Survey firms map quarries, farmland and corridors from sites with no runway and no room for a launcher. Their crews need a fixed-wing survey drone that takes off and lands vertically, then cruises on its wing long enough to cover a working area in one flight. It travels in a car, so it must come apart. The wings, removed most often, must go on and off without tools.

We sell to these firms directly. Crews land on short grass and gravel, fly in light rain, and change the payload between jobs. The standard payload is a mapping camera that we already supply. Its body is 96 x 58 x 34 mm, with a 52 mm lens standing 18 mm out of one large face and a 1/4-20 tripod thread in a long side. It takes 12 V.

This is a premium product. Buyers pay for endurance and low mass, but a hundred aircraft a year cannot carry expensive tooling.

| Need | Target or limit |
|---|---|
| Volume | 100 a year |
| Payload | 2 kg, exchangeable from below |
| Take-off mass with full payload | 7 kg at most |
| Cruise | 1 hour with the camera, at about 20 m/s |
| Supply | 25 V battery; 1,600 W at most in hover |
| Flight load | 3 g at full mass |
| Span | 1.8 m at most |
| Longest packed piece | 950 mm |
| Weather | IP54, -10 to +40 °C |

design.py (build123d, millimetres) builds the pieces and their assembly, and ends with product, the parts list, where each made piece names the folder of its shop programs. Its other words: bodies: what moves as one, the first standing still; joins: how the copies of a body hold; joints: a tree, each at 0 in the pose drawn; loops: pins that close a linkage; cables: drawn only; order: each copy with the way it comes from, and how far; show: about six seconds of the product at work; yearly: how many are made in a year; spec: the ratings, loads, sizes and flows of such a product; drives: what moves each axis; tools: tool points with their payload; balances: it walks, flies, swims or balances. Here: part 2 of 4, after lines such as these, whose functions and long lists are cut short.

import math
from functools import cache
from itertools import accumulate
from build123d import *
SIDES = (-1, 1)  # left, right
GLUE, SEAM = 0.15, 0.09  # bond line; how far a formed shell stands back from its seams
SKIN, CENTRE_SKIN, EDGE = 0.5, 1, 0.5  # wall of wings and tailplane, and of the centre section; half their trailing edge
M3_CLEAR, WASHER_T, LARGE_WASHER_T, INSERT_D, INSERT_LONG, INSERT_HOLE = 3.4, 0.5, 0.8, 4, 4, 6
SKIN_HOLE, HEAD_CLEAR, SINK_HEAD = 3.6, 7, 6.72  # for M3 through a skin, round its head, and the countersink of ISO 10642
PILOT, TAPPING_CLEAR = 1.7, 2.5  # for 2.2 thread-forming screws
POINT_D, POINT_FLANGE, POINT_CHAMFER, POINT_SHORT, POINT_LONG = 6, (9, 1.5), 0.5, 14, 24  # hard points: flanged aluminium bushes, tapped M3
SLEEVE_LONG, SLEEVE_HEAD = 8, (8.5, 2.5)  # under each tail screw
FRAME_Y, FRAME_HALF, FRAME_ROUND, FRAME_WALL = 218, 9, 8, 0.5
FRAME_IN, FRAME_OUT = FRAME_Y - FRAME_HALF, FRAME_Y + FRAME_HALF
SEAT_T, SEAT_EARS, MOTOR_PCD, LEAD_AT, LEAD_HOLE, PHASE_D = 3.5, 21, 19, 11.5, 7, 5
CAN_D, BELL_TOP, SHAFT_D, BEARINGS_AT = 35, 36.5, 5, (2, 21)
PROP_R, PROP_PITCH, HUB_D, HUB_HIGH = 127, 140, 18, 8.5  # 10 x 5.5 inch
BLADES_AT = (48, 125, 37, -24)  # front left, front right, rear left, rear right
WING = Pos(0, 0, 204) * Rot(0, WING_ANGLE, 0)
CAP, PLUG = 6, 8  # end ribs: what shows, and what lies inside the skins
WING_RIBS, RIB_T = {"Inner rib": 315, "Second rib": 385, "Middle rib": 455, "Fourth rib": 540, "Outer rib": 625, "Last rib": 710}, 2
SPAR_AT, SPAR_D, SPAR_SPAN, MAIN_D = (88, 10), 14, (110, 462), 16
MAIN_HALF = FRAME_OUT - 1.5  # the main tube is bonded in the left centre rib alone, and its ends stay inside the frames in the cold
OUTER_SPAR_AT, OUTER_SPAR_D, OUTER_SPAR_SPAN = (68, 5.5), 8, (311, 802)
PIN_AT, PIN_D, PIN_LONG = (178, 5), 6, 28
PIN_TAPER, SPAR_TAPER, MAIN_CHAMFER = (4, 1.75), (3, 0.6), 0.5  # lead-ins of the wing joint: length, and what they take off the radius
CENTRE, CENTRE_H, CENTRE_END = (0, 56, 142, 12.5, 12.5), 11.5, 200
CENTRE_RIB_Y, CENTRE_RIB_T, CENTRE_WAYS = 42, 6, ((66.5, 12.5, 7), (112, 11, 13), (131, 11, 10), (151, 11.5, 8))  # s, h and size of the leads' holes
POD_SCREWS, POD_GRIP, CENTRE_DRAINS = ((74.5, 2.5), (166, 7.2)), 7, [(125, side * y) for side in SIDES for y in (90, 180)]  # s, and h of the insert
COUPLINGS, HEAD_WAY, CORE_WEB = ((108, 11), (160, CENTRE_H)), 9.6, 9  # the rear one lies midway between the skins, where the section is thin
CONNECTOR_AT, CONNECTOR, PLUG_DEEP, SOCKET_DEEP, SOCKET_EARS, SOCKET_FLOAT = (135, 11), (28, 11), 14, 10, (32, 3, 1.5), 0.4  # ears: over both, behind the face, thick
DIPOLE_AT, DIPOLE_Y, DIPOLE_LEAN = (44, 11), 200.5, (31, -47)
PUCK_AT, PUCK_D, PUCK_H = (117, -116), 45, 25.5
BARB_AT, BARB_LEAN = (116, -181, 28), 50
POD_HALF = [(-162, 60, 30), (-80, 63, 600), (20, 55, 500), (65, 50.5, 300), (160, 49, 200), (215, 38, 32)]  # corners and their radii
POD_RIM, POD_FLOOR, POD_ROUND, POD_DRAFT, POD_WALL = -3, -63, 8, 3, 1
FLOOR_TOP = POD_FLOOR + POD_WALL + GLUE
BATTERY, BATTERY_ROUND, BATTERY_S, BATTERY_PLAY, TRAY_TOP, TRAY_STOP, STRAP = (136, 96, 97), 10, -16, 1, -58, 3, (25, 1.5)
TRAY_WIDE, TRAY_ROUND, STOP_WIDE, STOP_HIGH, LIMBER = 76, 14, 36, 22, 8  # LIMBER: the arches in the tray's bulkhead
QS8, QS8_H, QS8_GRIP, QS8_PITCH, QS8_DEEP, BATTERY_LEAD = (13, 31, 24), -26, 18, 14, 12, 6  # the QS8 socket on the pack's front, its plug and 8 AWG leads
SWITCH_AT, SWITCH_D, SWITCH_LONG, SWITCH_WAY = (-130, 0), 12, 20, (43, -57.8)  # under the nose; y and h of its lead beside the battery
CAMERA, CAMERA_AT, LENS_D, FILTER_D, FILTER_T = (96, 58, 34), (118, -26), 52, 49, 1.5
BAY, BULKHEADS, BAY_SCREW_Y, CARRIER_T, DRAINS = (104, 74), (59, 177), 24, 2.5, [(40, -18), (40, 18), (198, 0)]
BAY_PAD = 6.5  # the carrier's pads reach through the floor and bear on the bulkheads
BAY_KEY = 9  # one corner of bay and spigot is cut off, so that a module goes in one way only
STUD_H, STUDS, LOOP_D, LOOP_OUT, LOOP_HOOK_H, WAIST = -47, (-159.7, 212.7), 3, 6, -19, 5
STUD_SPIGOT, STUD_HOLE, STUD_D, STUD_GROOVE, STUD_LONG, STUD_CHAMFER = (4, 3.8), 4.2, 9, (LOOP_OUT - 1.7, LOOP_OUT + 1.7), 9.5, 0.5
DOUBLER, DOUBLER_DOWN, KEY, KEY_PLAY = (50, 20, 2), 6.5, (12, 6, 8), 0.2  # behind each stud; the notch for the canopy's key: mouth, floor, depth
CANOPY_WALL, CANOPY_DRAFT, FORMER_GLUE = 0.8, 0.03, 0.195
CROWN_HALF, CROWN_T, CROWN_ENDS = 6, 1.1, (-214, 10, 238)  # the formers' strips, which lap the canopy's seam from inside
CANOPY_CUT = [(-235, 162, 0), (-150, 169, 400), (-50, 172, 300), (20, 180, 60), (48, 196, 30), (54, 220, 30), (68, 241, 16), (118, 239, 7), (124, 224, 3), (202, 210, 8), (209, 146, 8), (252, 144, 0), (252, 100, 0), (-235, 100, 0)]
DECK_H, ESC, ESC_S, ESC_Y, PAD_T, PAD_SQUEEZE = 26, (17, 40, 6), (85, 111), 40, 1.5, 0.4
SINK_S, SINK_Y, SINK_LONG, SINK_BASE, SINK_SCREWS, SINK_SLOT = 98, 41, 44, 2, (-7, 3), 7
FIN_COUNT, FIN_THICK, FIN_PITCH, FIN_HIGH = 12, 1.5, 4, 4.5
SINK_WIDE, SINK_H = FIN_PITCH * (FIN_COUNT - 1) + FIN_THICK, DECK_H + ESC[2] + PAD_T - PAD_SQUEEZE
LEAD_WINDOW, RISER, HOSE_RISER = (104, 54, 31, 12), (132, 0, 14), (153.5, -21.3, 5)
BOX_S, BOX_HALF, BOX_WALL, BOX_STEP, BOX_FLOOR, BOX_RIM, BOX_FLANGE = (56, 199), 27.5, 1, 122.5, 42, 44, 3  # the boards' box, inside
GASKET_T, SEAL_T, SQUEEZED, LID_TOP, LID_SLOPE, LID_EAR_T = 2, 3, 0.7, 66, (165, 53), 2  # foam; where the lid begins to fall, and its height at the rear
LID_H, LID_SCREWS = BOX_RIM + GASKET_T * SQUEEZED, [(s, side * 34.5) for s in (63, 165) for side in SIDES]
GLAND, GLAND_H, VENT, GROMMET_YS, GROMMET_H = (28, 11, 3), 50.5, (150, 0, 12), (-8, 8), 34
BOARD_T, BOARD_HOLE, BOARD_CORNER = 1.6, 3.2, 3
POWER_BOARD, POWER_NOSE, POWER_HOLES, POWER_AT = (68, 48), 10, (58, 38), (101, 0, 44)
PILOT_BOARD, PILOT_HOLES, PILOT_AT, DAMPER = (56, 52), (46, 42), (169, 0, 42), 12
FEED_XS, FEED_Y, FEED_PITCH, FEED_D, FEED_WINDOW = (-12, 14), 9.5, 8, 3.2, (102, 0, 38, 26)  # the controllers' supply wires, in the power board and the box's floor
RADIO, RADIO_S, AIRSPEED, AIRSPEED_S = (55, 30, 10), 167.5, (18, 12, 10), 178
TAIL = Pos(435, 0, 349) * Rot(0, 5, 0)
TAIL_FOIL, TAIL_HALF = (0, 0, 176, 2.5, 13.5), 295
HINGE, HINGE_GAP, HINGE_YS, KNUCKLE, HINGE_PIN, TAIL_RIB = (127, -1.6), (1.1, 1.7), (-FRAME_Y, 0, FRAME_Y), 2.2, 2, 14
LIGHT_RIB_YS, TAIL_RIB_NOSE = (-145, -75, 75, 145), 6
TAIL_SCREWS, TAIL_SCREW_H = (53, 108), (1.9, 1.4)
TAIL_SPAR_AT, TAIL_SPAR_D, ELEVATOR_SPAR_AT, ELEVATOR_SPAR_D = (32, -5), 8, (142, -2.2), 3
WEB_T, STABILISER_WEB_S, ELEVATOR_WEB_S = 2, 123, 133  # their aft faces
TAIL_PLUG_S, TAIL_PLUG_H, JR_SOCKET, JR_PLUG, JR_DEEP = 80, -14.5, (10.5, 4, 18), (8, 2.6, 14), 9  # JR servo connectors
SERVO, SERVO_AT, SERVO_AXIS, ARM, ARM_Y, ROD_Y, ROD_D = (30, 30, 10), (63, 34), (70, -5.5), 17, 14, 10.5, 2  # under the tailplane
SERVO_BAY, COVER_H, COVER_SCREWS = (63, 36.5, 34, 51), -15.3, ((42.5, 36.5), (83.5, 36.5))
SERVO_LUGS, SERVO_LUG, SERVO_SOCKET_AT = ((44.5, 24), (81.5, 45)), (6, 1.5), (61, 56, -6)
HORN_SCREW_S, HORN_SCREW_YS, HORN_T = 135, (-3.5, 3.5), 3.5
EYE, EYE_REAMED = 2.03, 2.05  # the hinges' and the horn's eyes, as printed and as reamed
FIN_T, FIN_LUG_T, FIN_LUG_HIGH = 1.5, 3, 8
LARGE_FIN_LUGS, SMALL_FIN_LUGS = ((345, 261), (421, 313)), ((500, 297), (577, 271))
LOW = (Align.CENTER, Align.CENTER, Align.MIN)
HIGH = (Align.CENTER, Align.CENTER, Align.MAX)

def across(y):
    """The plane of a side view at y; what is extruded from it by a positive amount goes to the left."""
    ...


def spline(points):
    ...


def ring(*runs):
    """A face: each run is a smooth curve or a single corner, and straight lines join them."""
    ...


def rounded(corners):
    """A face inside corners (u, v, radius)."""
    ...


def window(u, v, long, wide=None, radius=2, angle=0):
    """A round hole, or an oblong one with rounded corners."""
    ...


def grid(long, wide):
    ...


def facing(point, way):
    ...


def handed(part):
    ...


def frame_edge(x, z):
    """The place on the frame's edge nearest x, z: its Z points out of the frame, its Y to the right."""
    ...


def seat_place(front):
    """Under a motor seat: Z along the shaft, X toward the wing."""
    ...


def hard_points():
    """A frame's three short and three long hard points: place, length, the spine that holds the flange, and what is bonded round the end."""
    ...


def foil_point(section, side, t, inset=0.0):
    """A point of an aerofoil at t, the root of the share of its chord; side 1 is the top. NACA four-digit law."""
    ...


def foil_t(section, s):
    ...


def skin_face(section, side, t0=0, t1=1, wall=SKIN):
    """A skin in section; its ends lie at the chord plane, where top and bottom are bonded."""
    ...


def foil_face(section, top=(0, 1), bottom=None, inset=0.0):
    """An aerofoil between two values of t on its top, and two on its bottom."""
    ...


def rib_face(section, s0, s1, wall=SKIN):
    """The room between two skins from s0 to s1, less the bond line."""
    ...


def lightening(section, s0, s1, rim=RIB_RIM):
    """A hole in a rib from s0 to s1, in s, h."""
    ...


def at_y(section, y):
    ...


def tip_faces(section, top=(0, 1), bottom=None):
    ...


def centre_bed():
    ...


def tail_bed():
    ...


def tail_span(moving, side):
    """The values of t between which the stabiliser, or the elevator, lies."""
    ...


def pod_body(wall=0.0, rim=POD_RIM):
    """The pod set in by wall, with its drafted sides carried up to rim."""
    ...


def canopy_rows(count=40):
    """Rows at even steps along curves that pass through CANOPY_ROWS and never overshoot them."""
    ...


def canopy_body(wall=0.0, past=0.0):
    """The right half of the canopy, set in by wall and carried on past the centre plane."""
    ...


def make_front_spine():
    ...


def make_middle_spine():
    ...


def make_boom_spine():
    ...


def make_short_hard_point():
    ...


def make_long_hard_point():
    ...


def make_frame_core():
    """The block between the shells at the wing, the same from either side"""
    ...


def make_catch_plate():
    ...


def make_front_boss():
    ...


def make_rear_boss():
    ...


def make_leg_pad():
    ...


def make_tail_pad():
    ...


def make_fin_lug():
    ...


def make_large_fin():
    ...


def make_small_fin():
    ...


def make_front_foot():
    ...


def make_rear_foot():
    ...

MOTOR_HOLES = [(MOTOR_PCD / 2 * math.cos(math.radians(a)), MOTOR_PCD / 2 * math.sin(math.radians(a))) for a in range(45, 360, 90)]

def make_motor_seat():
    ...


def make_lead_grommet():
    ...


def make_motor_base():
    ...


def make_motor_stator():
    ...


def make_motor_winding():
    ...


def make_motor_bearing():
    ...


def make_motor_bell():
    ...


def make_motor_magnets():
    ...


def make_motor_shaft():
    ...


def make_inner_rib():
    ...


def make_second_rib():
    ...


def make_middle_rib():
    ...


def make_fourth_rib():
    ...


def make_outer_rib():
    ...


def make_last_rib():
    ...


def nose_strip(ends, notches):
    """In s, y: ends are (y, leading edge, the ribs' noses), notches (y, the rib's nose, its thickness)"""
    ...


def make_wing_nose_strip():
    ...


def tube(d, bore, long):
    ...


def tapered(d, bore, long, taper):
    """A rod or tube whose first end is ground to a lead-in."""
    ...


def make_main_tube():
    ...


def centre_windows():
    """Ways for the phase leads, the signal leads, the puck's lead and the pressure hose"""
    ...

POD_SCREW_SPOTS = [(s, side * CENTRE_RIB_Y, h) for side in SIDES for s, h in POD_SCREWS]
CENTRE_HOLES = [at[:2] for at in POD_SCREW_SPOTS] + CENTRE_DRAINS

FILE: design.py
def centre_skin(side):
    with BuildPart() as skin:
        extrude(Pos(0, 0, CENTRE_H) * skin_face(CENTRE, side, wall=CENTRE_SKIN), amount=CENTRE_END - SEAM, both=True)
        extrude(centre_windows() if side > 0 else [window(*at, SKIN_HOLE) for at in CENTRE_HOLES], amount=40, both=True, mode=Mode.SUBTRACT)
    return skin.part


def make_centre_top():
    return centre_skin(1)


def make_centre_bottom():
    return centre_skin(-1)


def make_centre_rib():
    """Over each wall of the pod: it hangs the body on the main tube"""
    with BuildPart() as rib:
        extrude(Pos(0, 0, CENTRE_H) * rib_face(CENTRE, 58, 182, CENTRE_SKIN), amount=CENTRE_RIB_T / 2, both=True)
        for s, _ in POD_SCREWS:
            extrude(Pos(0, 0, CENTRE_H) * rib_face(CENTRE, s - 4.5, s + 4.5, CENTRE_SKIN + 0.1), amount=4.5, both=True)
        extrude([Plane.XZ * window(*hole) for hole in ((*SPAR_AT, MAIN_D + GLUE), *CENTRE_WAYS)], amount=CENTRE_RIB_T, both=True, mode=Mode.SUBTRACT)
        with Locations(*[(s, 0, h + INSERT_HOLE) for s, h in POD_SCREWS]):
            Cylinder(INSERT_D / 2, 12, align=HIGH, mode=Mode.SUBTRACT)
    return rib.part


@cache
def make_right_coupling():
    """Closes the centre section, and holds the frame's plug, the dipole and the two hard points that pilot the frame."""
    up, section, back = Pos(0, 0, CENTRE_H), at_y(CENTRE, CENTRE_END), CENTRE_END - PLUG
    with BuildPart() as rib:
        extrude(up * foil_face(section), amount=FRAME_IN - CENTRE_END, dir=(0, 1, 0))
        extrude(up * rib_face(section, 60, 178, CENTRE_SKIN), amount=PLUG, dir=(0, -1, 0))
        with BuildSketch(across(FRAME_IN)):
            with Locations((DIPOLE_AT[0] + 10, DIPOLE_AT[1])):
                SlotCenterToCenter(20, 10)
        extrude(amount=FRAME_IN - DIPOLE_Y - 4)
        with BuildSketch(across(FRAME_IN)):
            with Locations(SPAR_AT):
                Circle((MAIN_D + GLUE) / 2)
            with Locations(*COUPLINGS):
                Circle((POINT_D + GLUE) / 2)
            with Locations(CONNECTOR_AT):
                RectangleRounded(CONNECTOR[0] - 3, CONNECTOR[1] - 1.5, 2)
            with Locations(DIPOLE_AT):
                Circle((5 + GLUE) / 2)
        extrude(amount=30, mode=Mode.SUBTRACT)
        extrude(across(FRAME_IN) * window(*CONNECTOR_AT, CONNECTOR[0] + 2 * GLUE, CONNECTOR[1] + 2 * GLUE), amount=PLUG_DEEP, mode=Mode.SUBTRACT)  # the plug stops on its floor
        extrude([across(back) * window(*at, POINT_FLANGE[0] + 0.4) for at in COUPLINGS], amount=back - (FRAME_Y + CORE_WEB / 2 - POINT_LONG), mode=Mode.SUBTRACT)
        extrude(up * (across(FRAME_IN - 1.5) * lightening(CENTRE, 63, 77.5, 2.4)), amount=30, mode=Mode.SUBTRACT)
        with Locations(facing((CENTRE[1] - 2, DIPOLE_Y + 1, CENTRE_H), (-1, 0, 0))):  # for the coax and its MMCX plug
            Hole(2.5, 12)
    return rib.part


def make_left_coupling():
    return handed(make_right_coupling())


def make_puck_seat():
    with BuildPart() as seat:
        with Locations((*PUCK_AT, PUCK_H)):
            Cylinder(PUCK_D / 2 - 1.5, 8, align=HIGH)
            Hole(12)
        add(centre_bed(), mode=Mode.SUBTRACT)
    return seat.part


BARB_PLACE = Pos(*BARB_AT) * Rot(BARB_LEAN, 0, 0)


def make_barb_base():
    s, y, h = BARB_AT
    with BuildPart() as base:
        extrude(Plane.YZ.offset(s) * rounded([(y - 6, 18, 0), (y + 20, 18, 0), (y + 20, 25, 1), (y + 4, h + 4.8, 2), (y - 4.2, h - 5, 0)]), amount=5.5, both=True)
        add(centre_bed(), mode=Mode.SUBTRACT)
        with Locations(BARB_PLACE):
            Cylinder(10, 10, align=LOW, mode=Mode.SUBTRACT)
            Hole((5 + GLUE) / 2, 25)
    return base.part


def bay_face(inset=0.0):
    long, wide, key = BAY[0] / 2 - inset, BAY[1] / 2 - inset, BAY_KEY - 0.6 * inset
    corners = [(long, -wide, 6 - inset), (long, wide - key, 2), (long - key, wide, 2), (-long, wide, 6 - inset), (-long, -wide, 6 - inset)]
    return Pos(CAMERA_AT[0], 0) * rounded(corners)


def pod_windows():
    """The payload bay, holes for the carrier's pads and the safety switch, and drains at the low end of each bay"""
    return [bay_face(), window(*SWITCH_AT, SWITCH_D + 0.2), *(window(*at, BAY_PAD + 1) for at in BAY_SCREWS)], DRAINS


BAY_SCREWS = [(s, side * BAY_SCREW_Y) for s in BULKHEADS for side in SIDES]
STUD_PLACES = [facing((s, 0, STUD_H), (way, 0, -math.tan(math.radians(POD_DRAFT)))) for s, way in zip(STUDS, SIDES)]


def make_pod():
    windows, drains = pod_windows()
    with BuildPart() as pod:
        add(pod_body(0, POD_RIM - SEAM))
        add(pod_body(POD_WALL, POD_RIM + 1), mode=Mode.SUBTRACT)
        extrude([Pos(0, 0, POD_FLOOR) * cut for cut in windows + [window(*at, SKIN_HOLE) for at in drains]], amount=4, both=True, mode=Mode.SUBTRACT)
        with Locations(*[place * Pos(0, 0, 1) for place in STUD_PLACES]):
            Hole(STUD_HOLE / 2, 6)
    return pod.part


def make_pod_frame():
    """Two bulkheads and two rails, bonded in the pod and screwed to the centre ribs"""
    with BuildPart() as frame:
        with BuildSketch(Plane.XY.offset(POD_RIM - 8)):
            with Locations((sum(BULKHEADS) / 2, 0)):
                Rectangle(BULKHEADS[1] - BULKHEADS[0], 110)
                Polygon((-56, 46), (0, 45), (56, 40), (56, -40), (0, -45), (-56, -46), align=None, mode=Mode.SUBTRACT)
        extrude(amount=20)
        for s in BULKHEADS:
            with BuildSketch(Plane.YZ.offset(s)):
                with Locations((0, -26)):
                    Rectangle(110, 72)
                with Locations((0, -29)):
                    RectangleRounded(72, 42, 10, mode=Mode.SUBTRACT)
            extrude(amount=1.5, both=True)
        with Locations(*[(*at, FLOOR_TOP) for at in BAY_SCREWS]):
            Cylinder(4.5, 8, align=LOW)
        with Locations(*[(s, y, h - POD_GRIP) for s, y, h in POD_SCREW_SPOTS]):
            Cylinder(5, POD_GRIP, align=LOW)
        add(pod_body(POD_WALL + GLUE, 12), mode=Mode.INTERSECT)
        add(centre_bed(), mode=Mode.SUBTRACT)
        with Locations(*[facing((*at, FLOOR_TOP), (0, 0, -1)) for at in BAY_SCREWS]):
            Hole(INSERT_D / 2, INSERT_HOLE)
        with Locations(*[(s, y, h - POD_GRIP) for s, y, h in POD_SCREW_SPOTS]):
            Cylinder(M3_CLEAR / 2, POD_GRIP, align=LOW, mode=Mode.SUBTRACT)
            Cylinder(3, 14, align=HIGH, mode=Mode.SUBTRACT)
        with Locations(facing((BULKHEADS[0], *SWITCH_WAY), (1, 0, 0))):
            Cylinder(4, 4, mode=Mode.SUBTRACT)
    return frame.part


def make_battery_tray():
    """The battery's floor, with a stop at each end and a tunnel for the strap. The front stop is a bulkhead that hangs the battery on the pod's walls"""
    long = BATTERY[0] + 2 * (BATTERY_PLAY + TRAY_STOP)
    front, rear = (BATTERY_S + way * (long - TRAY_STOP) / 2 for way in SIDES)
    with BuildPart() as tray:
        with Locations((front, 0, FLOOR_TOP)):
            Box(TRAY_STOP, 2 * TRAY_WIDE, STOP_HIGH, align=LOW)
        add(pod_body(POD_WALL + GLUE), mode=Mode.INTERSECT)
        with BuildSketch(Plane.YZ.offset(front)):  # for the safety switch's lead and its plug, and to drain the nose
            with Locations(*[(side * SWITCH_WAY[0], FLOOR_TOP) for side in SIDES]):
                SlotOverall(2 * LIMBER, LIMBER, rotation=90)
        extrude(amount=TRAY_STOP, both=True, mode=Mode.SUBTRACT)
        with BuildSketch(Plane.XY.offset(FLOOR_TOP)) as plan:
            with Locations((BATTERY_S, 0)):
                Rectangle(long - 4, TRAY_WIDE)
            fillet(plan.vertices().group_by(Axis.X)[-1], TRAY_ROUND)
            with Locations((BATTERY_S, 0)):
                RectangleRounded(18, 58, 6, mode=Mode.SUBTRACT)
                with GridLocations(80, 35, 2, 2):
                    RectangleRounded(46, 30, 8, mode=Mode.SUBTRACT)
        extrude(amount=TRAY_TOP - FLOOR_TOP)
        with Locations((rear, 0, FLOOR_TOP)):
            Box(TRAY_STOP, STOP_WIDE, STOP_HIGH, align=LOW)
        with Locations((BATTERY_S, 0, FLOOR_TOP)):
            Box(STRAP[0] + 2, 100, STRAP[1] + 0.7, align=LOW, mode=Mode.SUBTRACT)
    return tray.part


def make_loop_stud():
    with BuildPart() as stud:
        Cylinder(STUD_D / 2, STUD_LONG, align=LOW)
        chamfer(stud.edges().group_by(Axis.Z)[-1], STUD_CHAMFER)
        Cylinder(STUD_SPIGOT[0] / 2, STUD_SPIGOT[1], align=HIGH)
        with BuildSketch(Plane.XY.offset(STUD_GROOVE[0])):
            Circle(STUD_D)
            Circle(WAIST / 2, mode=Mode.SUBTRACT)
        extrude(amount=STUD_GROOVE[1] - STUD_GROOVE[0], mode=Mode.SUBTRACT)
    return stud.part


def make_stud_doubler():
    """Bonded inside an end wall of the pod, it spreads the stud's pull, and its notch takes the canopy's key"""
    top, (mouth, floor, deep) = DOUBLER[0] - DOUBLER_DOWN, KEY
    with BuildPart() as doubler:
        with BuildSketch():
            with Locations((top - DOUBLER[0] / 2, 0)):
                RectangleRounded(*DOUBLER[:2], 2)
            Circle(STUD_HOLE / 2, mode=Mode.SUBTRACT)
            Polygon((top, mouth / 2), (top - deep, floor / 2), (top - deep, -floor / 2), (top, -mouth / 2), align=None, mode=Mode.SUBTRACT)
        extrude(amount=DOUBLER[2])
    return doubler.part


@cache
def make_right_canopy():
    with BuildPart() as half:
        add(canopy_body())
        add(canopy_body(CANOPY_WALL, 1), mode=Mode.SUBTRACT)
        extrude(Plane.XZ * rounded(CANOPY_CUT), amount=100, both=True, mode=Mode.SUBTRACT)
    return half.part


def make_left_canopy():
    return handed(make_right_canopy())


def crown_face(x0, x1):
    """A band along the canopy's crown in x, z, from outside it to CROWN_T under the bond line."""
    crown = spline([(x, top) for x, _, _, top, _, _ in canopy_rows()])
    spots = [(crown @ (k / 100), (crown % (k / 100)).cross(Vector(0, 0, 1))) for k in range(101)]
    outer, inner = [[tuple(p + inward * inset) for p, inward in spots if x0 < p.X < x1] for inset in (-2, CANOPY_WALL + FORMER_GLUE + CROWN_T)]
    return ring(outer, inner[::-1])


def canopy_former(way):
    """Bonded across the canopy's seam; it rests on the pod's rim, its tapered key in the doubler's notch, and its peg takes the elastic loop"""
    rim, loop = POD_HALF[0 if way < 0 else -1][0], STUDS[way > 0] + way * LOOP_OUT
    with BuildPart() as half:
        with BuildSketch(Plane.XZ):
            Polygon((rim - way * 5, POD_RIM), (loop + way * 4, POD_RIM), (loop + way * 4, LOOP_HOOK_H - 5), (rim + way * 80, LOOP_HOOK_H - 5), (rim + way * 80, POD_RIM + 55), (rim + way * 10, POD_RIM + 3), (rim - way * 5, POD_RIM + 3), align=None)
        extrude(amount=-1.5)
        with Locations((rim + way * 37, 7, POD_RIM)):
            Box(84, 14, 2, align=LOW)
        band = crown_face(*((CROWN_ENDS[0], CROWN_ENDS[1]) if way < 0 else CROWN_ENDS[1:]))
        extrude(WING.inverse() * (Plane.XZ * band), amount=CROWN_HALF, dir=(0, 1, 0))
        add(WING.inverse() * canopy_body(CANOPY_WALL + FORMER_GLUE, 1), mode=Mode.INTERSECT)
    with BuildPart() as former:
        add(half.part)
        mirror(about=Plane.XZ)
        for down, outer in ((0, 1.4), (5, 1.7), (KEY[2] - 0.5, 3.2)):
            with BuildSketch(Plane.XY.offset(POD_RIM - down)):
                with Locations((rim - way * (outer + 4.6) / 2, 0)):
                    Rectangle(4.6 - outer, KEY[0] - (KEY[0] - KEY[1]) * down / KEY[2] - KEY_PLAY)
        loft(ruled=True)
        with Locations(facing((loop - way * 1.7, 0, LOOP_HOOK_H), (way, 0, 0))):
            Cylinder(WAIST / 2, 7, align=LOW)
            Cylinder(4, 1.5, align=HIGH)
    return former.part


def make_nose_former():
    return canopy_former(-1)


def make_tail_former():
    return canopy_former(1)


def make_payload_carrier():
    """The swappable module's plate, with the filter's seat, a wall for the camera's 1/4-20 screw, and two ribs that brace the wall and bear the camera"""
    s, h = CAMERA_AT
    with BuildPart() as carrier:
        with BuildSketch(Plane.XY.offset(POD_FLOOR)):
            with Locations((s, 0)):
                RectangleRounded(BULKHEADS[1] - BULKHEADS[0] + 12, BAY[1] + 5, 12)
        extrude(amount=-CARRIER_T)
        with Locations(*[(*at, FLOOR_TOP) for at in BAY_SCREWS]):
            Cylinder(BAY_PAD / 2, FLOOR_TOP - POD_FLOOR, align=HIGH)
            Hole(M3_CLEAR / 2, FLOOR_TOP - POD_FLOOR + CARRIER_T)
        extrude(Pos(0, 0, POD_FLOOR) * (bay_face(0.4) - bay_face(2)), amount=4)
        seat = h - CAMERA[2] / 2
        wall = rounded([(s - 33, POD_FLOOR, 0), (s + 33, POD_FLOOR, 0), (s + 33, seat + 2, 0), (s + 9, h + 9, 6), (s - 9, h + 9, 6), (s - 33, seat + 2, 0)])
        extrude(across(-CAMERA[1] / 2) * (wall - [window(s + way * 15, POD_FLOOR + 11, 22, 13, 4) for way in SIDES]), amount=3.5)
        for way in SIDES:
            with BuildSketch(Plane.YZ.offset(s + way * 31)):
                with Locations((0, (POD_FLOOR + seat) / 2)):
                    Rectangle(CAMERA[1], seat - POD_FLOOR)
                    with GridLocations(26, 0, 2, 1):
                        RectangleRounded(20, 11, 4, mode=Mode.SUBTRACT)
            extrude(amount=1.25, both=True)
        with Locations(facing((s, -CAMERA[1] / 2, h), (0, 1, 0))):
            Hole(3.3, 5)
        with Locations((s, 0, POD_FLOOR)):
            CounterBoreHole(FILTER_D / 2 - 2, FILTER_D / 2 + GLUE, FILTER_T, CARRIER_T)
    return carrier.part


# ---- Avionics

POWER_POSTS = [(POWER_AT[0] + s, y, POWER_AT[2]) for s, y in grid(*POWER_HOLES)]
PILOT_POSTS = [(PILOT_AT[0] + s, y, PILOT_AT[2] - DAMPER) for s, y in grid(*PILOT_HOLES)]
SINK_POSTS = [(SINK_S, side * (SINK_Y + y), SINK_H) for side in SIDES for y in SINK_SCREWS]
LID_POSTS = [(*at, LID_H) for at in LID_SCREWS]
FEEDS = [(POWER_AT[0] + x + way * FEED_PITCH / 2, side * FEED_Y) for x in FEED_XS for side in SIDES for way in SIDES]
GROMMETS = [facing((BOX_S[1] + SEAT_T, y, GROMMET_H), (1, 0, 0)) for y in GROMMET_YS]


def box_face(out=0.0):
    """The boards' box in plan, grown from its inside by out."""
    return window(sum(BOX_S) / 2, 0, BOX_S[1] - BOX_S[0] + 2 * out, 2 * (BOX_HALF + out), 3 + out)


def box_flange():
    """Where the gasket lies."""
    return box_face(BOX_FLANGE) - box_face()


def lid_ear(s, y):
    return window(s, y - math.copysign(1.2, y), 8, 10.4, 3.9) - box_face(BOX_WALL / 2)

def make_deck():
    """Bonded on the centre section: cradles for the four controllers, and over and behind them the boards' box."""
    inboard, outboard = SINK_Y - SINK_WIDE / 2, SINK_Y + SINK_WIDE / 2 - 1.5
    well = lambda out: box_face(out) & window(BOX_STEP - out + 50, 0, 100, 100, 0)
    with BuildPart() as deck:
        with BuildSketch(Plane.XY.offset(DECK_H)):
            with Locations((SINK_S, 0)):
                RectangleRounded(SINK_LONG + 3, 2 * outboard, 2)
                RectangleRounded(SINK_LONG - 6, 2 * inboard - 4, 4, mode=Mode.SUBTRACT)
        extrude(amount=-13.5)
        with Locations(*[(SINK_S, side * (inboard + outboard) / 2, DECK_H) for side in SIDES]):
            Box(SINK_LONG + 3, outboard - inboard, SINK_H - DECK_H, align=LOW)
        with Locations(*[(s, side * (ESC_Y - 2), DECK_H) for s in ESC_S for side in SIDES]):
            Box(ESC[0] + 0.4, ESC[1] + 4.4, 10, align=LOW, mode=Mode.SUBTRACT)
        extrude(Pos(0, 0, BOX_RIM) * box_face(BOX_FLANGE), amount=BOX_FLOOR - BOX_WALL - BOX_RIM)
        extrude(Pos(0, 0, BOX_RIM) * well(BOX_WALL), amount=DECK_H - BOX_WALL - BOX_RIM)
        extrude(Pos(0, 0, BOX_RIM) * box_face(), amount=BOX_FLOOR - BOX_RIM, mode=Mode.SUBTRACT)
        extrude(Pos(0, 0, BOX_RIM) * well(0), amount=DECK_H - BOX_RIM, mode=Mode.SUBTRACT)
        extrude([Pos(0, 0, LID_H) * (lid_ear(*at) - box_face(BOX_FLANGE + 0.2)) for at in LID_SCREWS], amount=-INSERT_HOLE - 1)
        extrude([Pos(0, 0, BOX_RIM) * lid_ear(*at) for at in LID_SCREWS], amount=LID_H - BOX_RIM - INSERT_HOLE - 1)
        for s, y, top in POWER_POSTS + PILOT_POSTS:
            with Locations((s, y, top)):
                Cylinder(3.7, top - CENTRE_H, align=HIGH)
        extrude([Pos(0, 0, DECK_H) * window(s, y, d + 3) for s, y, d in (RISER, HOSE_RISER)], amount=CENTRE_H - DECK_H)
        with Locations((BOX_S[1], 0, GROMMET_H)):
            Box(SEAT_T, 28, 12, align=(Align.MIN, Align.CENTER, Align.CENTER))
        add(centre_bed(), mode=Mode.SUBTRACT)
        extrude(centre_windows()[:4], amount=DECK_H + 1, mode=Mode.SUBTRACT)
        extrude(Pos(0, 0, BOX_FLOOR) * window(*FEED_WINDOW), amount=-BOX_WALL, mode=Mode.SUBTRACT)
        with Locations(*GROMMETS):
            Hole(LEAD_HOLE / 2, SEAT_T)
        with Locations(facing((BOX_STEP, 0, GROMMET_H), (1, 0, 0))):  # the controllers' signal leads, potted in
            Hole(2.5, BOX_WALL)
        with Locations(*POWER_POSTS, *PILOT_POSTS, *SINK_POSTS, *LID_POSTS):
            Cylinder(INSERT_D / 2, INSERT_HOLE, align=HIGH, mode=Mode.SUBTRACT)
    return deck.part


def lid_body(out):
    """The lid's dome, grown from its inside by out."""
    top, (knee, rear) = LID_TOP - BOX_WALL + out, LID_SLOPE
    with BuildPart() as dome:
        extrude(Pos(0, 0, LID_H) * box_face(out), amount=top - LID_H)
        split(bisect_by=Plane((knee, 0, top), z_dir=(LID_TOP - rear, 0, BOX_S[1] - knee)), keep=Keep.BOTTOM)
    return dome.part


def make_avionics_lid():
    """Its ears stop on the deck's, which sets the gasket's squeeze; its notch closes over the battery leads' gland"""
    with BuildPart() as lid:
        add(lid_body(BOX_WALL))
        extrude([Pos(0, 0, LID_H) * face for face in (box_flange(), *(lid_ear(*at) for at in LID_SCREWS))], amount=LID_EAR_T)
        with Locations((BOX_S[0], 0, LID_H)):
            Box(BOX_FLANGE, GLAND[0] + 3, GLAND[1] + 1.5, align=(Align.MAX, Align.CENTER, Align.MIN))
        add(lid_body(0), mode=Mode.SUBTRACT)
        with Locations((BOX_S[0], 0, LID_H)):
            Box(2 * BOX_FLANGE, GLAND[0] - 0.6, GLAND[1] - 0.3, align=LOW, mode=Mode.SUBTRACT)
        with Locations(*LID_POSTS):
            Hole(M3_CLEAR / 2)
        with Locations((*VENT[:2], LID_TOP)):
            Hole(VENT[2] / 2, 2 * BOX_WALL)
    return lid.part


def make_lid_gasket():
    with BuildPart() as gasket:
        extrude(box_flange(), amount=GASKET_T)
    return gasket.part


def make_feed_seal():
    """Squeezed between the box's floor and the power board, round the controllers' supply wires"""
    with BuildPart() as seal:
        extrude(window(*FEED_WINDOW[:2], FEED_WINDOW[2] + 6, FEED_WINDOW[3] + 6) - [window(*at, FEED_D) for at in FEEDS], amount=SEAL_T)
    return seal.part


def make_battery_gland():
    with BuildPart() as gland:
        with BuildSketch():
            Rectangle(*GLAND[:2], align=(Align.CENTER, Align.MIN))
            with Locations((0, GLAND_H - LID_H)), GridLocations(QS8_PITCH, 0, 2, 1):
                Circle(BATTERY_LEAD / 2, mode=Mode.SUBTRACT)
        extrude(amount=GLAND[2])
    return gland.part


def make_heat_sink():
    with BuildPart() as sink:
        Box(SINK_LONG, SINK_WIDE, SINK_BASE, align=LOW)
        with BuildSketch(Plane.XY.offset(SINK_BASE)):
            with GridLocations(0, FIN_PITCH, 1, FIN_COUNT):
                Rectangle(SINK_LONG, FIN_THICK)
            Rectangle(SINK_SLOT, SINK_WIDE, mode=Mode.SUBTRACT)
        extrude(amount=FIN_HIGH)
        with Locations(*[(0, y) for y in SINK_SCREWS]):
            Hole(M3_CLEAR / 2)
    return sink.part


def board(size, holes, nose=0):
    with BuildPart() as bare:
        with BuildSketch():
            with Locations((-nose / 2, 0)):
                RectangleRounded(size[0] + nose, size[1], BOARD_CORNER)
            with GridLocations(*holes, 2, 2):
                Circle(BOARD_HOLE / 2, mode=Mode.SUBTRACT)
        extrude(amount=BOARD_T)
    return bare.part


def make_power_board():
    return board(POWER_BOARD, POWER_HOLES, POWER_NOSE)


def make_autopilot():
    return board(PILOT_BOARD, PILOT_HOLES)


# ---- Tailplane, in its own s, y, h

HORN_SLOPE = math.degrees(math.atan2(*[b - a for a, b in zip(*[foil_point(TAIL_FOIL, -1, foil_t(TAIL_FOIL, HORN_SCREW_S + step))[2::-2] for step in SIDES])]))
HORN_PLACE = Pos(*foil_point(TAIL_FOIL, -1, foil_t(TAIL_FOIL, HORN_SCREW_S))) * Rot(0, 180 - HORN_SLOPE, 0)  # on the elevator's underside, Z outward
TAIL_SCREW_SPOTS = [(s, side * FRAME_Y) for side in SIDES for s in TAIL_SCREWS]


def servo_bay():
    return [window(*SERVO_BAY), *(window(s, y, SERVO_LUG[0] + 2, SERVO_LUG[0] + 2) for s, y in SERVO_LUGS)]


def tail_windows():
    """In the stabiliser's underside: the servo's bay and the way for its plug; then the cover's screws"""
    return [*servo_bay(), window(TAIL_PLUG_S, FRAME_Y, JR_SOCKET[0] + 3, JR_SOCKET[1] + 3)], list(COVER_SCREWS)


def tail_skin(moving, side):
    with BuildPart() as skin:
        extrude(skin_face(TAIL_FOIL, side, *tail_span(moving, side)), amount=TAIL_HALF - CAP - SEAM, both=True)
    return skin.part


def make_stabiliser_top():
    with BuildPart() as skin:
        add(tail_skin(False, 1))
        with Locations(*TAIL_SCREW_SPOTS):
            Hole(HEAD_CLEAR / 2, 10)
    return skin.part


def make_stabiliser_bottom():
    cuts, screws = tail_windows()
    with BuildPart() as skin:
        add(tail_skin(False, -1))
        extrude(cuts + [window(*at, SKIN_HOLE) for at in screws] + [window(*at, POINT_D + 1) for at in TAIL_SCREW_SPOTS], amount=-20, mode=Mode.SUBTRACT)
    return skin.part


def make_elevator_top():
    return tail_skin(True, 1)


def make_elevator_bottom():
    with BuildPart() as skin:
        add(tail_skin(True, -1))
        with Locations(*[HORN_PLACE * Pos(0, y) for y in HORN_SCREW_YS]):
            Hole(TAPPING_CLEAR / 2, 3)
    return skin.part


def hinge_arm(way):
    """From a rib's end to the knuckle round the hinge pin."""
    s, h = HINGE
    with BuildSketch(Plane.XZ) as arm:
        Polygon((s, h + KNUCKLE), (s + way * 5, h + KNUCKLE - 0.2), (s + way * 5, h - 4.4), (s, h - KNUCKLE), align=None)
        with Locations(HINGE):
            Circle(KNUCKLE)
    return arm.sketch


def make_stabiliser_rib():
    with BuildPart() as rib:
        extrude(rib_face(TAIL_FOIL, TAIL_RIB_NOSE, HINGE[0] - 3.5), amount=TAIL_RIB / 2, both=True)
        extrude(hinge_arm(-1), amount=2.5, both=True)
        holes = [window(*TAIL_SPAR_AT, TAIL_SPAR_D + GLUE), window(*HINGE, EYE), *(lightening(TAIL_FOIL, *bay, 2.2) for bay in ((11, 26), (38, 47), (59, 88), (90, 102)))]
        extrude([Plane.XZ * hole for hole in holes], amount=TAIL_RIB, both=True, mode=Mode.SUBTRACT)
        for s, h in zip(TAIL_SCREWS, TAIL_SCREW_H):  # the sleeve from above, the boom's hard point from below
            with Locations((s, 0, h - SLEEVE_HEAD[1])):
                Cylinder((SLEEVE_HEAD[0] + GLUE) / 2, 5, align=LOW, mode=Mode.SUBTRACT)
                Hole((POINT_D + 0.2) / 2)
        with Locations((TAIL_PLUG_S, 0, -6)):
            Box(JR_SOCKET[0] + 3, JR_SOCKET[1] + 3, 10, align=HIGH, mode=Mode.SUBTRACT)
    return rib.part


def make_tail_sleeve():
    with BuildPart() as sleeve:
        Cylinder(POINT_D / 2, SLEEVE_LONG, align=HIGH)
        Cylinder(SLEEVE_HEAD[0] / 2, SLEEVE_HEAD[1], align=HIGH)
        CounterSinkHole(M3_CLEAR / 2, SINK_HEAD / 2, counter_sink_angle=90)
    return sleeve.part


def make_light_rib():
    holes = [window(*TAIL_SPAR_AT, TAIL_SPAR_D + GLUE), *(lightening(TAIL_FOIL, *bay) for bay in ((14, 25), (39, 66), (69, 96), (99, 114)))]
    with BuildPart() as rib:
        extrude(Plane.XZ.to_local_coords(rib_face(TAIL_FOIL, TAIL_RIB_NOSE, STABILISER_WEB_S - WEB_T - GLUE)) - holes, amount=RIB_T, dir=(0, 0, 1))
    return rib.part


def make_tail_nose_strip():
    end = TAIL_HALF - CAP - PLUG - GLUE
    return nose_strip([(way * end, 0, TAIL_RIB_NOSE) for way in SIDES], [(y, TAIL_RIB_NOSE, thick) for ys, thick in ((HINGE_YS, TAIL_RIB), (LIGHT_RIB_YS, RIB_T)) for y in ys])


def make_elevator_rib():
    with BuildPart() as rib:
        extrude(hinge_arm(1), amount=TAIL_RIB / 2, both=True)
        with Locations((HINGE[0], 0, 0)):
            Box(12, 5.5, 20, mode=Mode.SUBTRACT)
        extrude(rib_face(TAIL_FOIL, HINGE[0] + 3.5, 158), amount=TAIL_RIB / 2, both=True)
        with BuildSketch(Plane.XZ):
            with Locations(ELEVATOR_SPAR_AT):
                Circle((ELEVATOR_SPAR_D + GLUE) / 2)
            with Locations(HINGE):
                Circle((HINGE_PIN + 0.1) / 2)
        extrude(amount=TAIL_RIB, both=True, mode=Mode.SUBTRACT)
        with Locations(*[HORN_PLACE * Pos(0, y) for y in HORN_SCREW_YS]):
            Hole(PILOT / 2, 9)
    return rib.part


def tail_web(s):
    """Between two ribs along the hinge: it closes the section against twisting"""
    low, high = (foil_point(TAIL_FOIL, side, foil_t(TAIL_FOIL, s), SKIN)[2] for side in SIDES)
    with BuildPart() as web:
        with BuildSketch():
            with Locations((0, (low + high) / 2)):
                Rectangle(FRAME_Y - TAIL_RIB - 2 * GLUE, high - low)
        extrude(amount=WEB_T)
    return web.part


def make_stabiliser_web():
    return tail_web(STABILISER_WEB_S)


def make_elevator_web():
    return tail_web(ELEVATOR_WEB_S)


@cache
def tail_tip(moving):
    y = TAIL_HALF - CAP
    (s, h), d = (ELEVATOR_SPAR_AT, ELEVATOR_SPAR_D) if moving else (TAIL_SPAR_AT, TAIL_SPAR_D)
    with BuildPart() as tip:
        loft(tip_faces(at_y(TAIL_FOIL, y), tail_span(moving, 1), tail_span(moving, -1)))
        extrude(rib_face(at_y(TAIL_FOIL, y), *((HINGE[0] + 3.5, 158) if moving else (TAIL_RIB_NOSE, HINGE[0] - 3.5))), amount=PLUG, dir=(0, -1, 0))
        with Locations(facing((s, y, h), (0, -1, 0))):
            Cylinder((d + GLUE) / 2, PLUG, align=LOW, mode=Mode.SUBTRACT)
        if not moving:
            extrude([across(y + 1.5) * lightening(TAIL_FOIL, *bay, 1.9) for bay in ((11, 26), (38, 78), (80, 120))], amount=2 * PLUG, mode=Mode.SUBTRACT)
    return tip.part


def make_right_stabiliser_tip():
    return tail_tip(False)


def make_left_stabiliser_tip():
    return handed(tail_tip(False))


def make_right_elevator_tip():
    return tail_tip(True)


def make_left_elevator_tip():
    return handed(tail_tip(True))


SERVO_LOW = SERVO_AXIS[1] - SERVO[2] / 2


def make_servo_tray():
    """The servo's lugs are screwed to it; beside the servo lies the socket for its plug"""
    (s, y, long, wide), (socket_s, socket_y, socket_h) = SERVO_BAY, SERVO_SOCKET_AT
    with BuildPart() as tray:
        extrude(rib_face(at_y(TAIL_FOIL, y), s - long / 2 - 7, s + long / 2 + 7), amount=wide / 2 + 2.5, both=True)
        extrude([window(*SERVO_AT, SERVO[0] + 0.6, SERVO[1] + 0.6, 0), window(SERVO_AXIS[0] - 1, ARM_Y + 1.5, 20, 8, 0), window(52, ARM_Y + 0.5, 11, 6), window(53, socket_y - 1, 14, 13, 0)], amount=20, both=True, mode=Mode.SUBTRACT)
        with Locations((socket_s + 11.5, socket_y, socket_h + JR_SOCKET[1] / 2 + GLUE)):
            Box(26, JR_SOCKET[0] + 2 * GLUE, 20, align=HIGH, mode=Mode.SUBTRACT)
        with Locations((socket_s + 22, y + wide / 2, socket_h + JR_SOCKET[1] / 2 + GLUE)):  # way for the lead
            Box(5, 8, 20, align=HIGH, mode=Mode.SUBTRACT)
        with Locations(*[(*at, SERVO_LOW + SERVO_LUG[1]) for at in SERVO_LUGS]):
            Box(SERVO_LUG[0] + 1.8, SERVO_LUG[0] + 1, 10, align=HIGH, mode=Mode.SUBTRACT)
            Cylinder(PILOT / 2, 6.5, align=LOW, mode=Mode.SUBTRACT)
        with Locations(*[(*at, -4) for at in COVER_SCREWS]):
            Cylinder(PILOT / 2, 12, align=HIGH, mode=Mode.SUBTRACT)
    return tray.part


def make_servo_cover():
    s, y, long, wide = SERVO_BAY
    with BuildPart() as cover:
        extrude(Pos(0, 0, COVER_H) * window(s, y, long + 15, wide + 5, 5), amount=6)
        add(tail_bed(), mode=Mode.SUBTRACT)
        with Locations((s, y + 4, COVER_H + 1)):
            Box(long - 2, wide - 12, 5, align=LOW, mode=Mode.SUBTRACT)
        with Locations((SERVO_AXIS[0], ARM_Y + 1, COVER_H)):
            Box(18, 4.5, 20, mode=Mode.SUBTRACT)
        with Locations(*COVER_SCREWS):
            Hole(TAPPING_CLEAR / 2, 30)
    return cover.part


def make_horn():
    s, h = HINGE
    with BuildPart() as horn:
        with Locations(HORN_PLACE * Pos(-1.5, (ARM_Y + HORN_T - TAIL_RIB / 2) / 2)):
            Box(12, ARM_Y + HORN_T + TAIL_RIB / 2, HORN_T, align=LOW)
        with BuildSketch(across(ARM_Y)):
            Polygon((s + 4, -8.5), (s + 15, -7.2), (s + 2.3, h - ARM - 2), (s - 2.5, h - ARM + 1.6), align=None)
            with Locations((s, h - ARM)):
                Circle(3.2)
                Circle(EYE / 2, mode=Mode.SUBTRACT)
        extrude(amount=-HORN_T)
        with Locations(*[HORN_PLACE * Pos(0, y) for y in HORN_SCREW_YS]):
            Hole(TAPPING_CLEAR / 2, 2 * HORN_T)
    return horn.part


ROD_LONG, ROD_LEG, ROD_BEND = math.dist(SERVO_AXIS, HINGE), 8.5, 3
ROD_PLACE = Pos(SERVO_AXIS[0], ROD_Y, SERVO_AXIS[1] - ARM) * Rot(0, -math.degrees(math.atan2(HINGE[1] - SERVO_AXIS[1], HINGE[0] - SERVO_AXIS[0])), 0)


def make_pushrod():
    with BuildPart() as rod:
        with BuildLine():
            FilletPolyline((0, ROD_LEG), (0, 0), (ROD_LONG + 8, 0), radius=ROD_BEND)
        with BuildSketch(across(ROD_LEG)):
            Circle(ROD_D / 2)
        sweep()
    return rod.part


# ---- Bought units and standard parts

def block(size, radius=1):
    with BuildPart() as unit:
        with BuildSketch():
            RectangleRounded(*size[:2], radius)
        extrude(amount=size[2])
    return unit.part


def make_battery():
    with BuildPart() as pack:
        Box(*BATTERY, align=LOW)
        fillet(pack.edges(), BATTERY_ROUND)
    return pack.part


STRAP_LOW = FLOOR_TOP + STRAP[1] + 0.7


def make_battery_strap():
    high = TRAY_TOP + BATTERY[2] - STRAP_LOW
    with BuildPart() as strap:
        with BuildSketch(Plane.YZ):
            for out, mode in ((STRAP[1], Mode.ADD), (0, Mode.SUBTRACT)):
                half = BATTERY[1] / 2 + out
                add(rounded([(-half, -out, 3 + out), (half, -out, 3 + out), (half, high + out, BATTERY_ROUND + out), (-half, high + out, BATTERY_ROUND + out)]), mode=mode)
        extrude(amount=STRAP[0] / 2, both=True)
        with Locations((0, 24, high + STRAP[1])):
            Box(STRAP[0] + 6, 14, 3, align=LOW)
    return strap.part


def make_canopy_loop():
    """As fitted, stretched by half; the two hold the canopy down with about 45 N."""
    with BuildPart() as loop:
        with BuildLine():
            span, r = LOOP_HOOK_H - STUD_H, (WAIST + LOOP_D) / 2
            Line((r, 0), (r, span))
            CenterArc((0, span), r, 0, 180)
            Line((-r, span), (-r, 0))
            CenterArc((0, 0), r, 180, 180)
        with BuildSketch(Plane.XZ):
            with Locations((r, 0)):
                Circle(LOOP_D / 2)
        sweep()
    return loop.part


def make_camera():
    with BuildPart() as camera:
        with Locations((0, 0, -CAMERA[2] / 2)):
            add(block(CAMERA, 4))
            Cylinder(LENS_D / 2, 18, align=HIGH)
        with Locations(facing((0, -CAMERA[1] / 2, 0), (0, -1, 0))):  # tripod socket 1/4-20
            Hole(6.35 / 2, 7)
    return camera.part


def make_filter():
    with BuildPart() as glass:
        Cylinder(FILTER_D / 2, FILTER_T, align=LOW)
    return glass.part


def make_camera_screw():
    with BuildPart() as screw:
        Cylinder(5.5, 2.5, align=LOW)
        with Locations((0, 0, 2.5)):
            Box(12, 1.2, 2.4, mode=Mode.SUBTRACT)
        Cylinder(6.35 / 2, 9, align=HIGH)
    return screw.part


PIN_SPOTS = [((x, y), 2.5) for x in (-10, -5, 0) for y in (-2.5, 2.5)] + [((x, 0), 1) for x in (5, 8, 11)]


def make_frame_plug():
    with BuildPart() as plug:
        with Locations((0, 0, -PLUG_DEEP)):
            add(block((*CONNECTOR, PLUG_DEEP), 2))
        for at, d in PIN_SPOTS:
            with Locations(at):
                Cylinder(d / 2, 7, align=LOW)
        chamfer(plug.edges().group_by(Axis.Z)[-1], 0.3)
    return plug.part


def make_frame_socket():
    """A right-angle socket: its solder cups stand on its top."""
    with BuildPart() as socket:
        add(block((*CONNECTOR, SOCKET_DEEP), 2))
        with Locations((0, 0, SOCKET_EARS[1])):
            Box(SOCKET_EARS[0], CONNECTOR[1] - 1, SOCKET_EARS[2], align=LOW)
        with Locations((0, -CONNECTOR[1] / 2 - 2, SOCKET_DEEP)):
            Box(CONNECTOR[0] - 4, 4, 7, align=HIGH)
        for at, d in PIN_SPOTS:
            with Locations(at):
                Cylinder(d / 2 + 0.02, 8, align=LOW, mode=Mode.SUBTRACT)
                Cone(d / 2 + 0.6, d / 2, 0.6, align=LOW, mode=Mode.SUBTRACT)
    return socket.part


def make_tail_plug():
    with BuildPart() as plug:
        with Locations((0, 0, -JR_DEEP)):
            Box(*JR_PLUG, align=LOW)
    return plug.part


def make_tail_socket():
    with BuildPart() as socket:
        Box(*JR_SOCKET, align=HIGH)
        Box(JR_PLUG[0], JR_PLUG[1] - 0.04, JR_DEEP, align=HIGH, mode=Mode.SUBTRACT)
    return socket.part


def make_battery_socket():
    with BuildPart() as socket:
        add(block(QS8))
        with Locations((0, 0, QS8[2])):
            Box(QS8[0] - 2, QS8[1] - 2, QS8_DEEP + 0.5, align=HIGH, mode=Mode.SUBTRACT)
    return socket.part


def make_battery_plug():
    with BuildPart() as plug:
        add(block((*QS8[:2], QS8_GRIP)))
        Box(QS8[0] - 2, QS8[1] - 2 + 0.04, QS8_DEEP, align=HIGH)
    return plug.part


def make_safety_switch():
    with BuildPart() as switch:
        Cylinder(SWITCH_D / 2, SWITCH_LONG, align=LOW)
        Cylinder(SWITCH_D / 2 + 1.5, 1.5, align=HIGH)
        Cylinder(SWITCH_D / 2 - 2, 2.2, align=HIGH)
    return switch.part


def make_airspeed_sensor():
    with BuildPart() as sensor:
        add(block(AIRSPEED))
        with Locations(facing((-AIRSPEED[0] / 2, 0, 7), (-1, 0, 0))):
            Cylinder(1.4, 7, align=LOW)
    return sensor.part


def make_damper():
    """A waist of gel between two caps. Four under the 20 g autopilot ring at about 45 Hz upright and 20 Hz across, well under the rotors' 155 to 185 Hz."""
    with BuildPart() as damper:
        with BuildSketch(Plane.XZ):
            Polygon((0, -4), (1.5, -4), (1.5, 0), (3.5, 0), (3.5, 1), (2, 1.5), (2, 6), (3.5, 6.5), (3.5, DAMPER), (1.5, DAMPER), (1.5, DAMPER - 5), (0, DAMPER - 5), align=None)
        revolve(axis=Axis.Z)
    return damper.part


def make_puck():
    with BuildPart() as puck:
        Cylinder(PUCK_D / 2, 7, align=LOW)
        fillet(puck.edges().group_by(Axis.Z)[-1], 4)
    return puck.part


def make_dipole():
    with BuildPart() as dipole:
        Cylinder(4, 16)
        Cylinder(0.8, 156)
        with Locations((0, 0, -73), (0, 0, 73)):
            Cylinder(1.7, 12)
        with Locations(facing((0, 0, 0), (0, 1, 0))):
            Cylinder(2.5, 8, align=LOW)
    return dipole.part


def make_hose_barb():
    with BuildPart() as barb:
        with BuildSketch(Plane.XZ):
            Polygon((0.9, -10), (1.3, -10), (1.6, -8), (1.3, -8), (1.3, -5), (2.5, -5), (2.5, 0), (3.5, 0), (3.5, 3), (1.3, 3), (1.3, 6), (1.7, 6), (1.2, 9), (0.9, 9), align=None)
        revolve(axis=Axis.Z)
    return barb.part


def make_servo():
    with BuildPart() as case:
        Box(*SERVO)
        with Locations(*[(s - SERVO_AT[0], y - SERVO_AT[1], -SERVO[2] / 2) for s, y in SERVO_LUGS]):
            Box(SERVO_LUG[0] + 1, SERVO_LUG[0], SERVO_LUG[1], align=LOW)
            Hole(TAPPING_CLEAR / 2)
        with Locations(facing((SERVO_AXIS[0] - SERVO_AT[0], -SERVO[1] / 2, 0), (0, -1, 0))):
            Hole(2.53, 8)
    return case.part


def make_servo_arm():
    with BuildPart() as arm:
        with BuildSketch(Plane.XZ):
            Circle(4)
            Polygon((-3.5, 0), (-2.5, -ARM), (2.5, -ARM), (3.5, 0), align=None)
            with Locations((0, -ARM)):
                Circle(2.5)
                Circle(ROD_D / 2 + 0.02, mode=Mode.SUBTRACT)
        extrude(amount=-2)
        with Locations(facing((0, 2, 0), (0, 1, 0))):
            Cylinder(4, SERVO_AT[1] - SERVO[1] / 2 - ARM_Y - 2.1, align=LOW)
            Cylinder(2.5, 10, align=LOW)
    return arm.part


def make_rod_keeper():
    return tube(7, ROD_D, 1)


COLLAR_NUT = ARM_Y - ROD_Y + HORN_T + 0.2


def make_collar():
    """A linkage stopper: the rod passes across it, its stud turns in the horn."""
    with BuildPart() as collar:
        with Locations((0, 0, -4)):
            Cylinder(3, 4 + ARM_Y - ROD_Y - 0.1, align=LOW)
            Cylinder(1.5, 4, align=LOW, mode=Mode.SUBTRACT)
        with Locations((0, 0, 2)):
            Cylinder(1, COLLAR_NUT + 0.3, align=LOW)
        Cylinder(ROD_D / 2 + 0.03, 8, rotation=(0, 90, 0), mode=Mode.SUBTRACT)
    return collar.part


def socket_screw(profile, top, key):
    with BuildPart() as screw:
        with BuildSketch(Plane.XZ):
            Polygon(*profile, align=None)
        revolve(axis=Axis.Z)
        with BuildSketch(Plane.XY.offset(top)):
            RegularPolygon(key / 2, 6, major_radius=False)
        extrude(amount=-1.1, mode=Mode.SUBTRACT)
    return screw.part


def shank(long, r=1.5):
    return [(r, 0.36 - long), (r - 0.36, -long), (0, -long)]


def cap_screw(long):
    return socket_screw([(0, 3), (2.5, 3), (2.75, 2.7), (2.75, 0), (1.5, 0), *shank(long)], 3, 2.5)


def button_screw(long):
    return socket_screw([(0, 1.65), (1.25, 1.65), (2.6, 0.66), (2.85, 0.25), (2.85, 0), (1.5, 0), *shank(long)], 1.65, 2)


def sunk_screw(long):
    return socket_screw([(0, 0), (SINK_HEAD / 2, 0), (1.5, -1.86), *shank(long)], 0, 2)


def tapping_screw(long):
    return socket_screw([(0, 1.8), (1.4, 1.8), (2.1, 1.06), (2.1, 0), (1.1, 0), (1.1, 1.76 - long), (0.2, -long), (0, -long)], 1.8, 1.5)


def nut(d, flats, high, collar=0):
    with BuildPart() as hexagon:
        with BuildSketch():
            RegularPolygon(flats / 2, 6, major_radius=False)
        extrude(amount=high)
        if collar:
            Cylinder(flats / 2 - 0.3, high + collar, align=LOW)
        Hole(d / 2)
    return hexagon.part


def pin(d, long):
    with BuildPart() as dowel:
        Cylinder(d / 2, long, align=LOW)
        chamfer(dowel.edges().filter_by(GeomType.CIRCLE), d / 10)
    return dowel.part


def insert():
    with BuildPart() as bush:
        Cylinder(INSERT_D / 2, INSERT_LONG, align=HIGH)
        Hole(1.5)
    return bush.part


# ---- Where the copies stand: left before right, front before rear

HAND = {-1: "Left", 1: "Right"}
FRAMES = [Pos(0, side * FRAME_Y, 0) for side in SIDES]
SEATS = [frame * seat_place(front) for front in (True, False) for frame in FRAMES]
MOTORS = [seat * Pos(0, 0, SEAT_T) for seat in SEATS]
ROTORS = ["front left rotor", "front right rotor", "rear left rotor", "rear right rotor"]
SPIN = (-1, 1, -1, 1)  # about each motor's own shaft; the rear pair point the other way, so diagonals turn alike
PROPELLERS = [motor * Pos(0, 0, BELL_TOP + HUB_HIGH / 2) * (Rot(0, 0, angle) if k < 2 else Rot(0, 0, -angle) * Rot(180, 0, 0)) for k, (motor, angle) in enumerate(zip(MOTORS, BLADES_AT))]
PROPELLER_NAMES = ["Left-hand propeller-1", "Right-hand propeller-1", "Right-hand propeller-2", "Left-hand propeller-2"]
LUGS = [frame * frame_edge(*at) * Rot(0, 0, 90 - 90 * side) for side, frame in zip(SIDES, FRAMES) for at in LARGE_FIN_LUGS + SMALL_FIN_LUGS]
FIN_SCREWS = [lug * Pos(0, FIN_T / 2 + FIN_LUG_T, FIN_LUG_HIGH) * Rot(-90, 0, 0) for lug in LUGS]
FIN_NUTS = [lug * Pos(0, -FIN_T / 2, FIN_LUG_HIGH) * Rot(90, 0, 0) for lug in LUGS]
SIDEWAYS = lambda s, y, h, side: Pos(s, side * y, h) * Rot(-90 * side, 0, 0)  # Z points outboard
FLAT = lambda y, t: Pos(0, y + t / 2, 0) * Rot(90, 0, 0)  # a piece cut from sheet, stood up at y
DOWN = Rot(180, 0, 0)
WEB = lambda s, side: TAIL * Pos(s - WEB_T, side * FRAME_Y / 2, 0) * Plane.YZ.location
CONNECTORS = [WING * SIDEWAYS(CONNECTOR_AT[0], FRAME_IN, CONNECTOR_AT[1], side) * Rot(0, 0, 90 - 90 * side) for side in SIDES]
SEAT_SCREWS = [motor * Pos(way * SEAT_EARS, 0, 0) for motor in MOTORS for way in SIDES]
MOTOR_SCREWS = [seat * Pos(x, y, 0) * DOWN for seat in SEATS for x, y in MOTOR_HOLES]
COUPLING_SCREWS = [WING * SIDEWAYS(s, FRAME_Y + CORE_WEB / 2, h, side) for side in SIDES for s, h in COUPLINGS]
TAIL_SCREW_PLACES = [TAIL * Pos(s, side * FRAME_Y, h) for side in SIDES for s, h in zip(TAIL_SCREWS, TAIL_SCREW_H)]
SHORT_POINTS, LONG_POINTS = [[frame * place for frame in FRAMES for place, long, *_ in hard_points() if long == size] for size in (POINT_SHORT, POINT_LONG)]
DOUBLERS = [WING * Pos(s, 0, POD_RIM) * Rot(0, 0, 90 - 90 * way) * Rot(0, POD_DRAFT - 90, 0) * Pos(STUD_H - POD_RIM, 0, POD_WALL + GLUE) for (s, *_), way in zip((POD_HALF[0], POD_HALF[-1]), SIDES)]
CONTROLLERS = [(s, side) for s in ESC_S for side in SIDES]
PLUG_S = BATTERY_S - (BATTERY[0] + QS8[0]) / 2
BATTERY_SOCKET = WING * Pos(PLUG_S, 0, QS8_H)
SWITCH = WING * Pos(*SWITCH_AT, POD_FLOOR)
COLLAR = TAIL * ROD_PLACE * Pos(ROD_LONG, 0, 0) * Rot(-90, 0, 0)
TAIL_CONNECTOR = TAIL * Pos(TAIL_PLUG_S, FRAME_Y, TAIL_PLUG_H)
SERVO_CONNECTOR = TAIL * Plane(SERVO_SOCKET_AT, x_dir=(0, 1, 0), z_dir=(-1, 0, 0)).location
INSERTS = [  # the piece that holds each insert, and its place
    *((f"Centre rib-{1 + (at[1] > 0)}", WING * Pos(*at) * DOWN) for at in POD_SCREW_SPOTS),
    *(("Pod frame-1", WING * Pos(*at, FLOOR_TOP) * DOWN) for at in BAY_SCREWS),
    *(("Deck-1", WING * Pos(*at)) for at in POWER_POSTS + PILOT_POSTS + SINK_POSTS + LID_POSTS)]

if __name__ == "__main__":
    front_boss, rear_boss, leg_pad, tail_pad, fin_lug, core, catch_plate = make_front_boss(), make_rear_boss(), make_leg_pad(), make_tail_pad(), make_fin_lug(), make_frame_core(), make_catch_plate()
    front_foot, rear_foot, large_fin, small_fin, seat = make_front_foot(), make_rear_foot(), make_large_fin(), make_small_fin(), make_motor_seat()
    base, stator, winding, bearing, bell, magnets, shaft = make_motor_base(), make_motor_stator(), make_motor_winding(), make_motor_bearing(), make_motor_bell(), make_motor_magnets(), make_motor_shaft()
    front_spine, middle_spine, boom_spine, short_point, long_point, sleeve = make_front_spine(), make_middle_spine(), make_boom_spine(), make_short_hard_point(), make_long_hard_point(), make_tail_sleeve()
    inner_rib, second_rib, middle_rib, fourth_rib, outer_rib, last_rib = make_inner_rib(), make_second_rib(), make_middle_rib(), make_fourth_rib(), make_outer_rib(), make_last_rib()
    wing_strip, light_rib, stabiliser_rib, elevator_rib, tail_plug, tail_socket = make_wing_nose_strip(), make_light_rib(), make_stabiliser_rib(), make_elevator_rib(), make_tail_plug(), make_tail_socket()
    spar, outer_spar = tapered(SPAR_D, SPAR_D - 2, SPAR_SPAN[1] - SPAR_SPAN[0], SPAR_TAPER), tube(OUTER_SPAR_D, OUTER_SPAR_D - 2, OUTER_SPAR_SPAN[1] - OUTER_SPAR_SPAN[0])
    centre_rib, stabiliser_web, elevator_web, grommet, plain_washer = make_centre_rib(), make_stabiliser_web(), make_elevator_web(), make_lead_grommet(), tube(7, 3.2, WASHER_T)
    stud, doubler, loop, sink, damper, dipole = make_loop_stud(), make_stud_doubler(), make_canopy_loop(), make_heat_sink(), make_damper(), make_dipole()
    frame_plug, frame_socket, controller, pad = make_frame_plug(), make_frame_socket(), block(ESC), block((ESC[0] - 1, ESC[1] - 2, PAD_T))
    m3x6, m3x8, m3x12, button, sunk, tapping, bush = cap_screw(6), cap_screw(8), cap_screw(12), button_screw(10), sunk_screw(8), tapping_screw(9.5), insert()
    seat_screw, tail_screw, lug_screw, large_washer, set_screw = button_screw(12), sunk_screw(16), tapping_screw(6.5), tube(9, 3.2, LARGE_WASHER_T), socket_screw([(0, 0), (1.5, 0), *shank(4)], 0, 1.5)
    lock_nut, prop_nut, washer, wing_pin, hinge_pin = nut(3, 5.5, 2.4, 1.6), nut(6, 10, 5.2, 1.8), tube(12, 6.4, 0.5), tapered(PIN_D, 0, PIN_LONG, PIN_TAPER), pin(HINGE_PIN, TAIL_RIB)
    assembly = Compound(children=[
        WING * make_centre_bottom(),  # Centre bottom-1
        WING * make_centre_top(),  # Centre top-1
        WING * SIDEWAYS(SPAR_AT[0], -MAIN_HALF, SPAR_AT[1], 1) * make_main_tube(),  # Main tube-1
        *[WING * Pos(0, side * CENTRE_RIB_Y, 0) * centre_rib for side in SIDES],  # Centre rib
        WING * make_left_coupling(),  # Left coupling-1
        WING * make_right_coupling(),  # Right coupling-1
        *[place * frame_plug for place in CONNECTORS],  # Frame plug
        WING * make_pod(),  # Pod-1
        WING * make_pod_frame(),  # Pod frame-1
        WING * make_battery_tray(),  # Battery tray-1
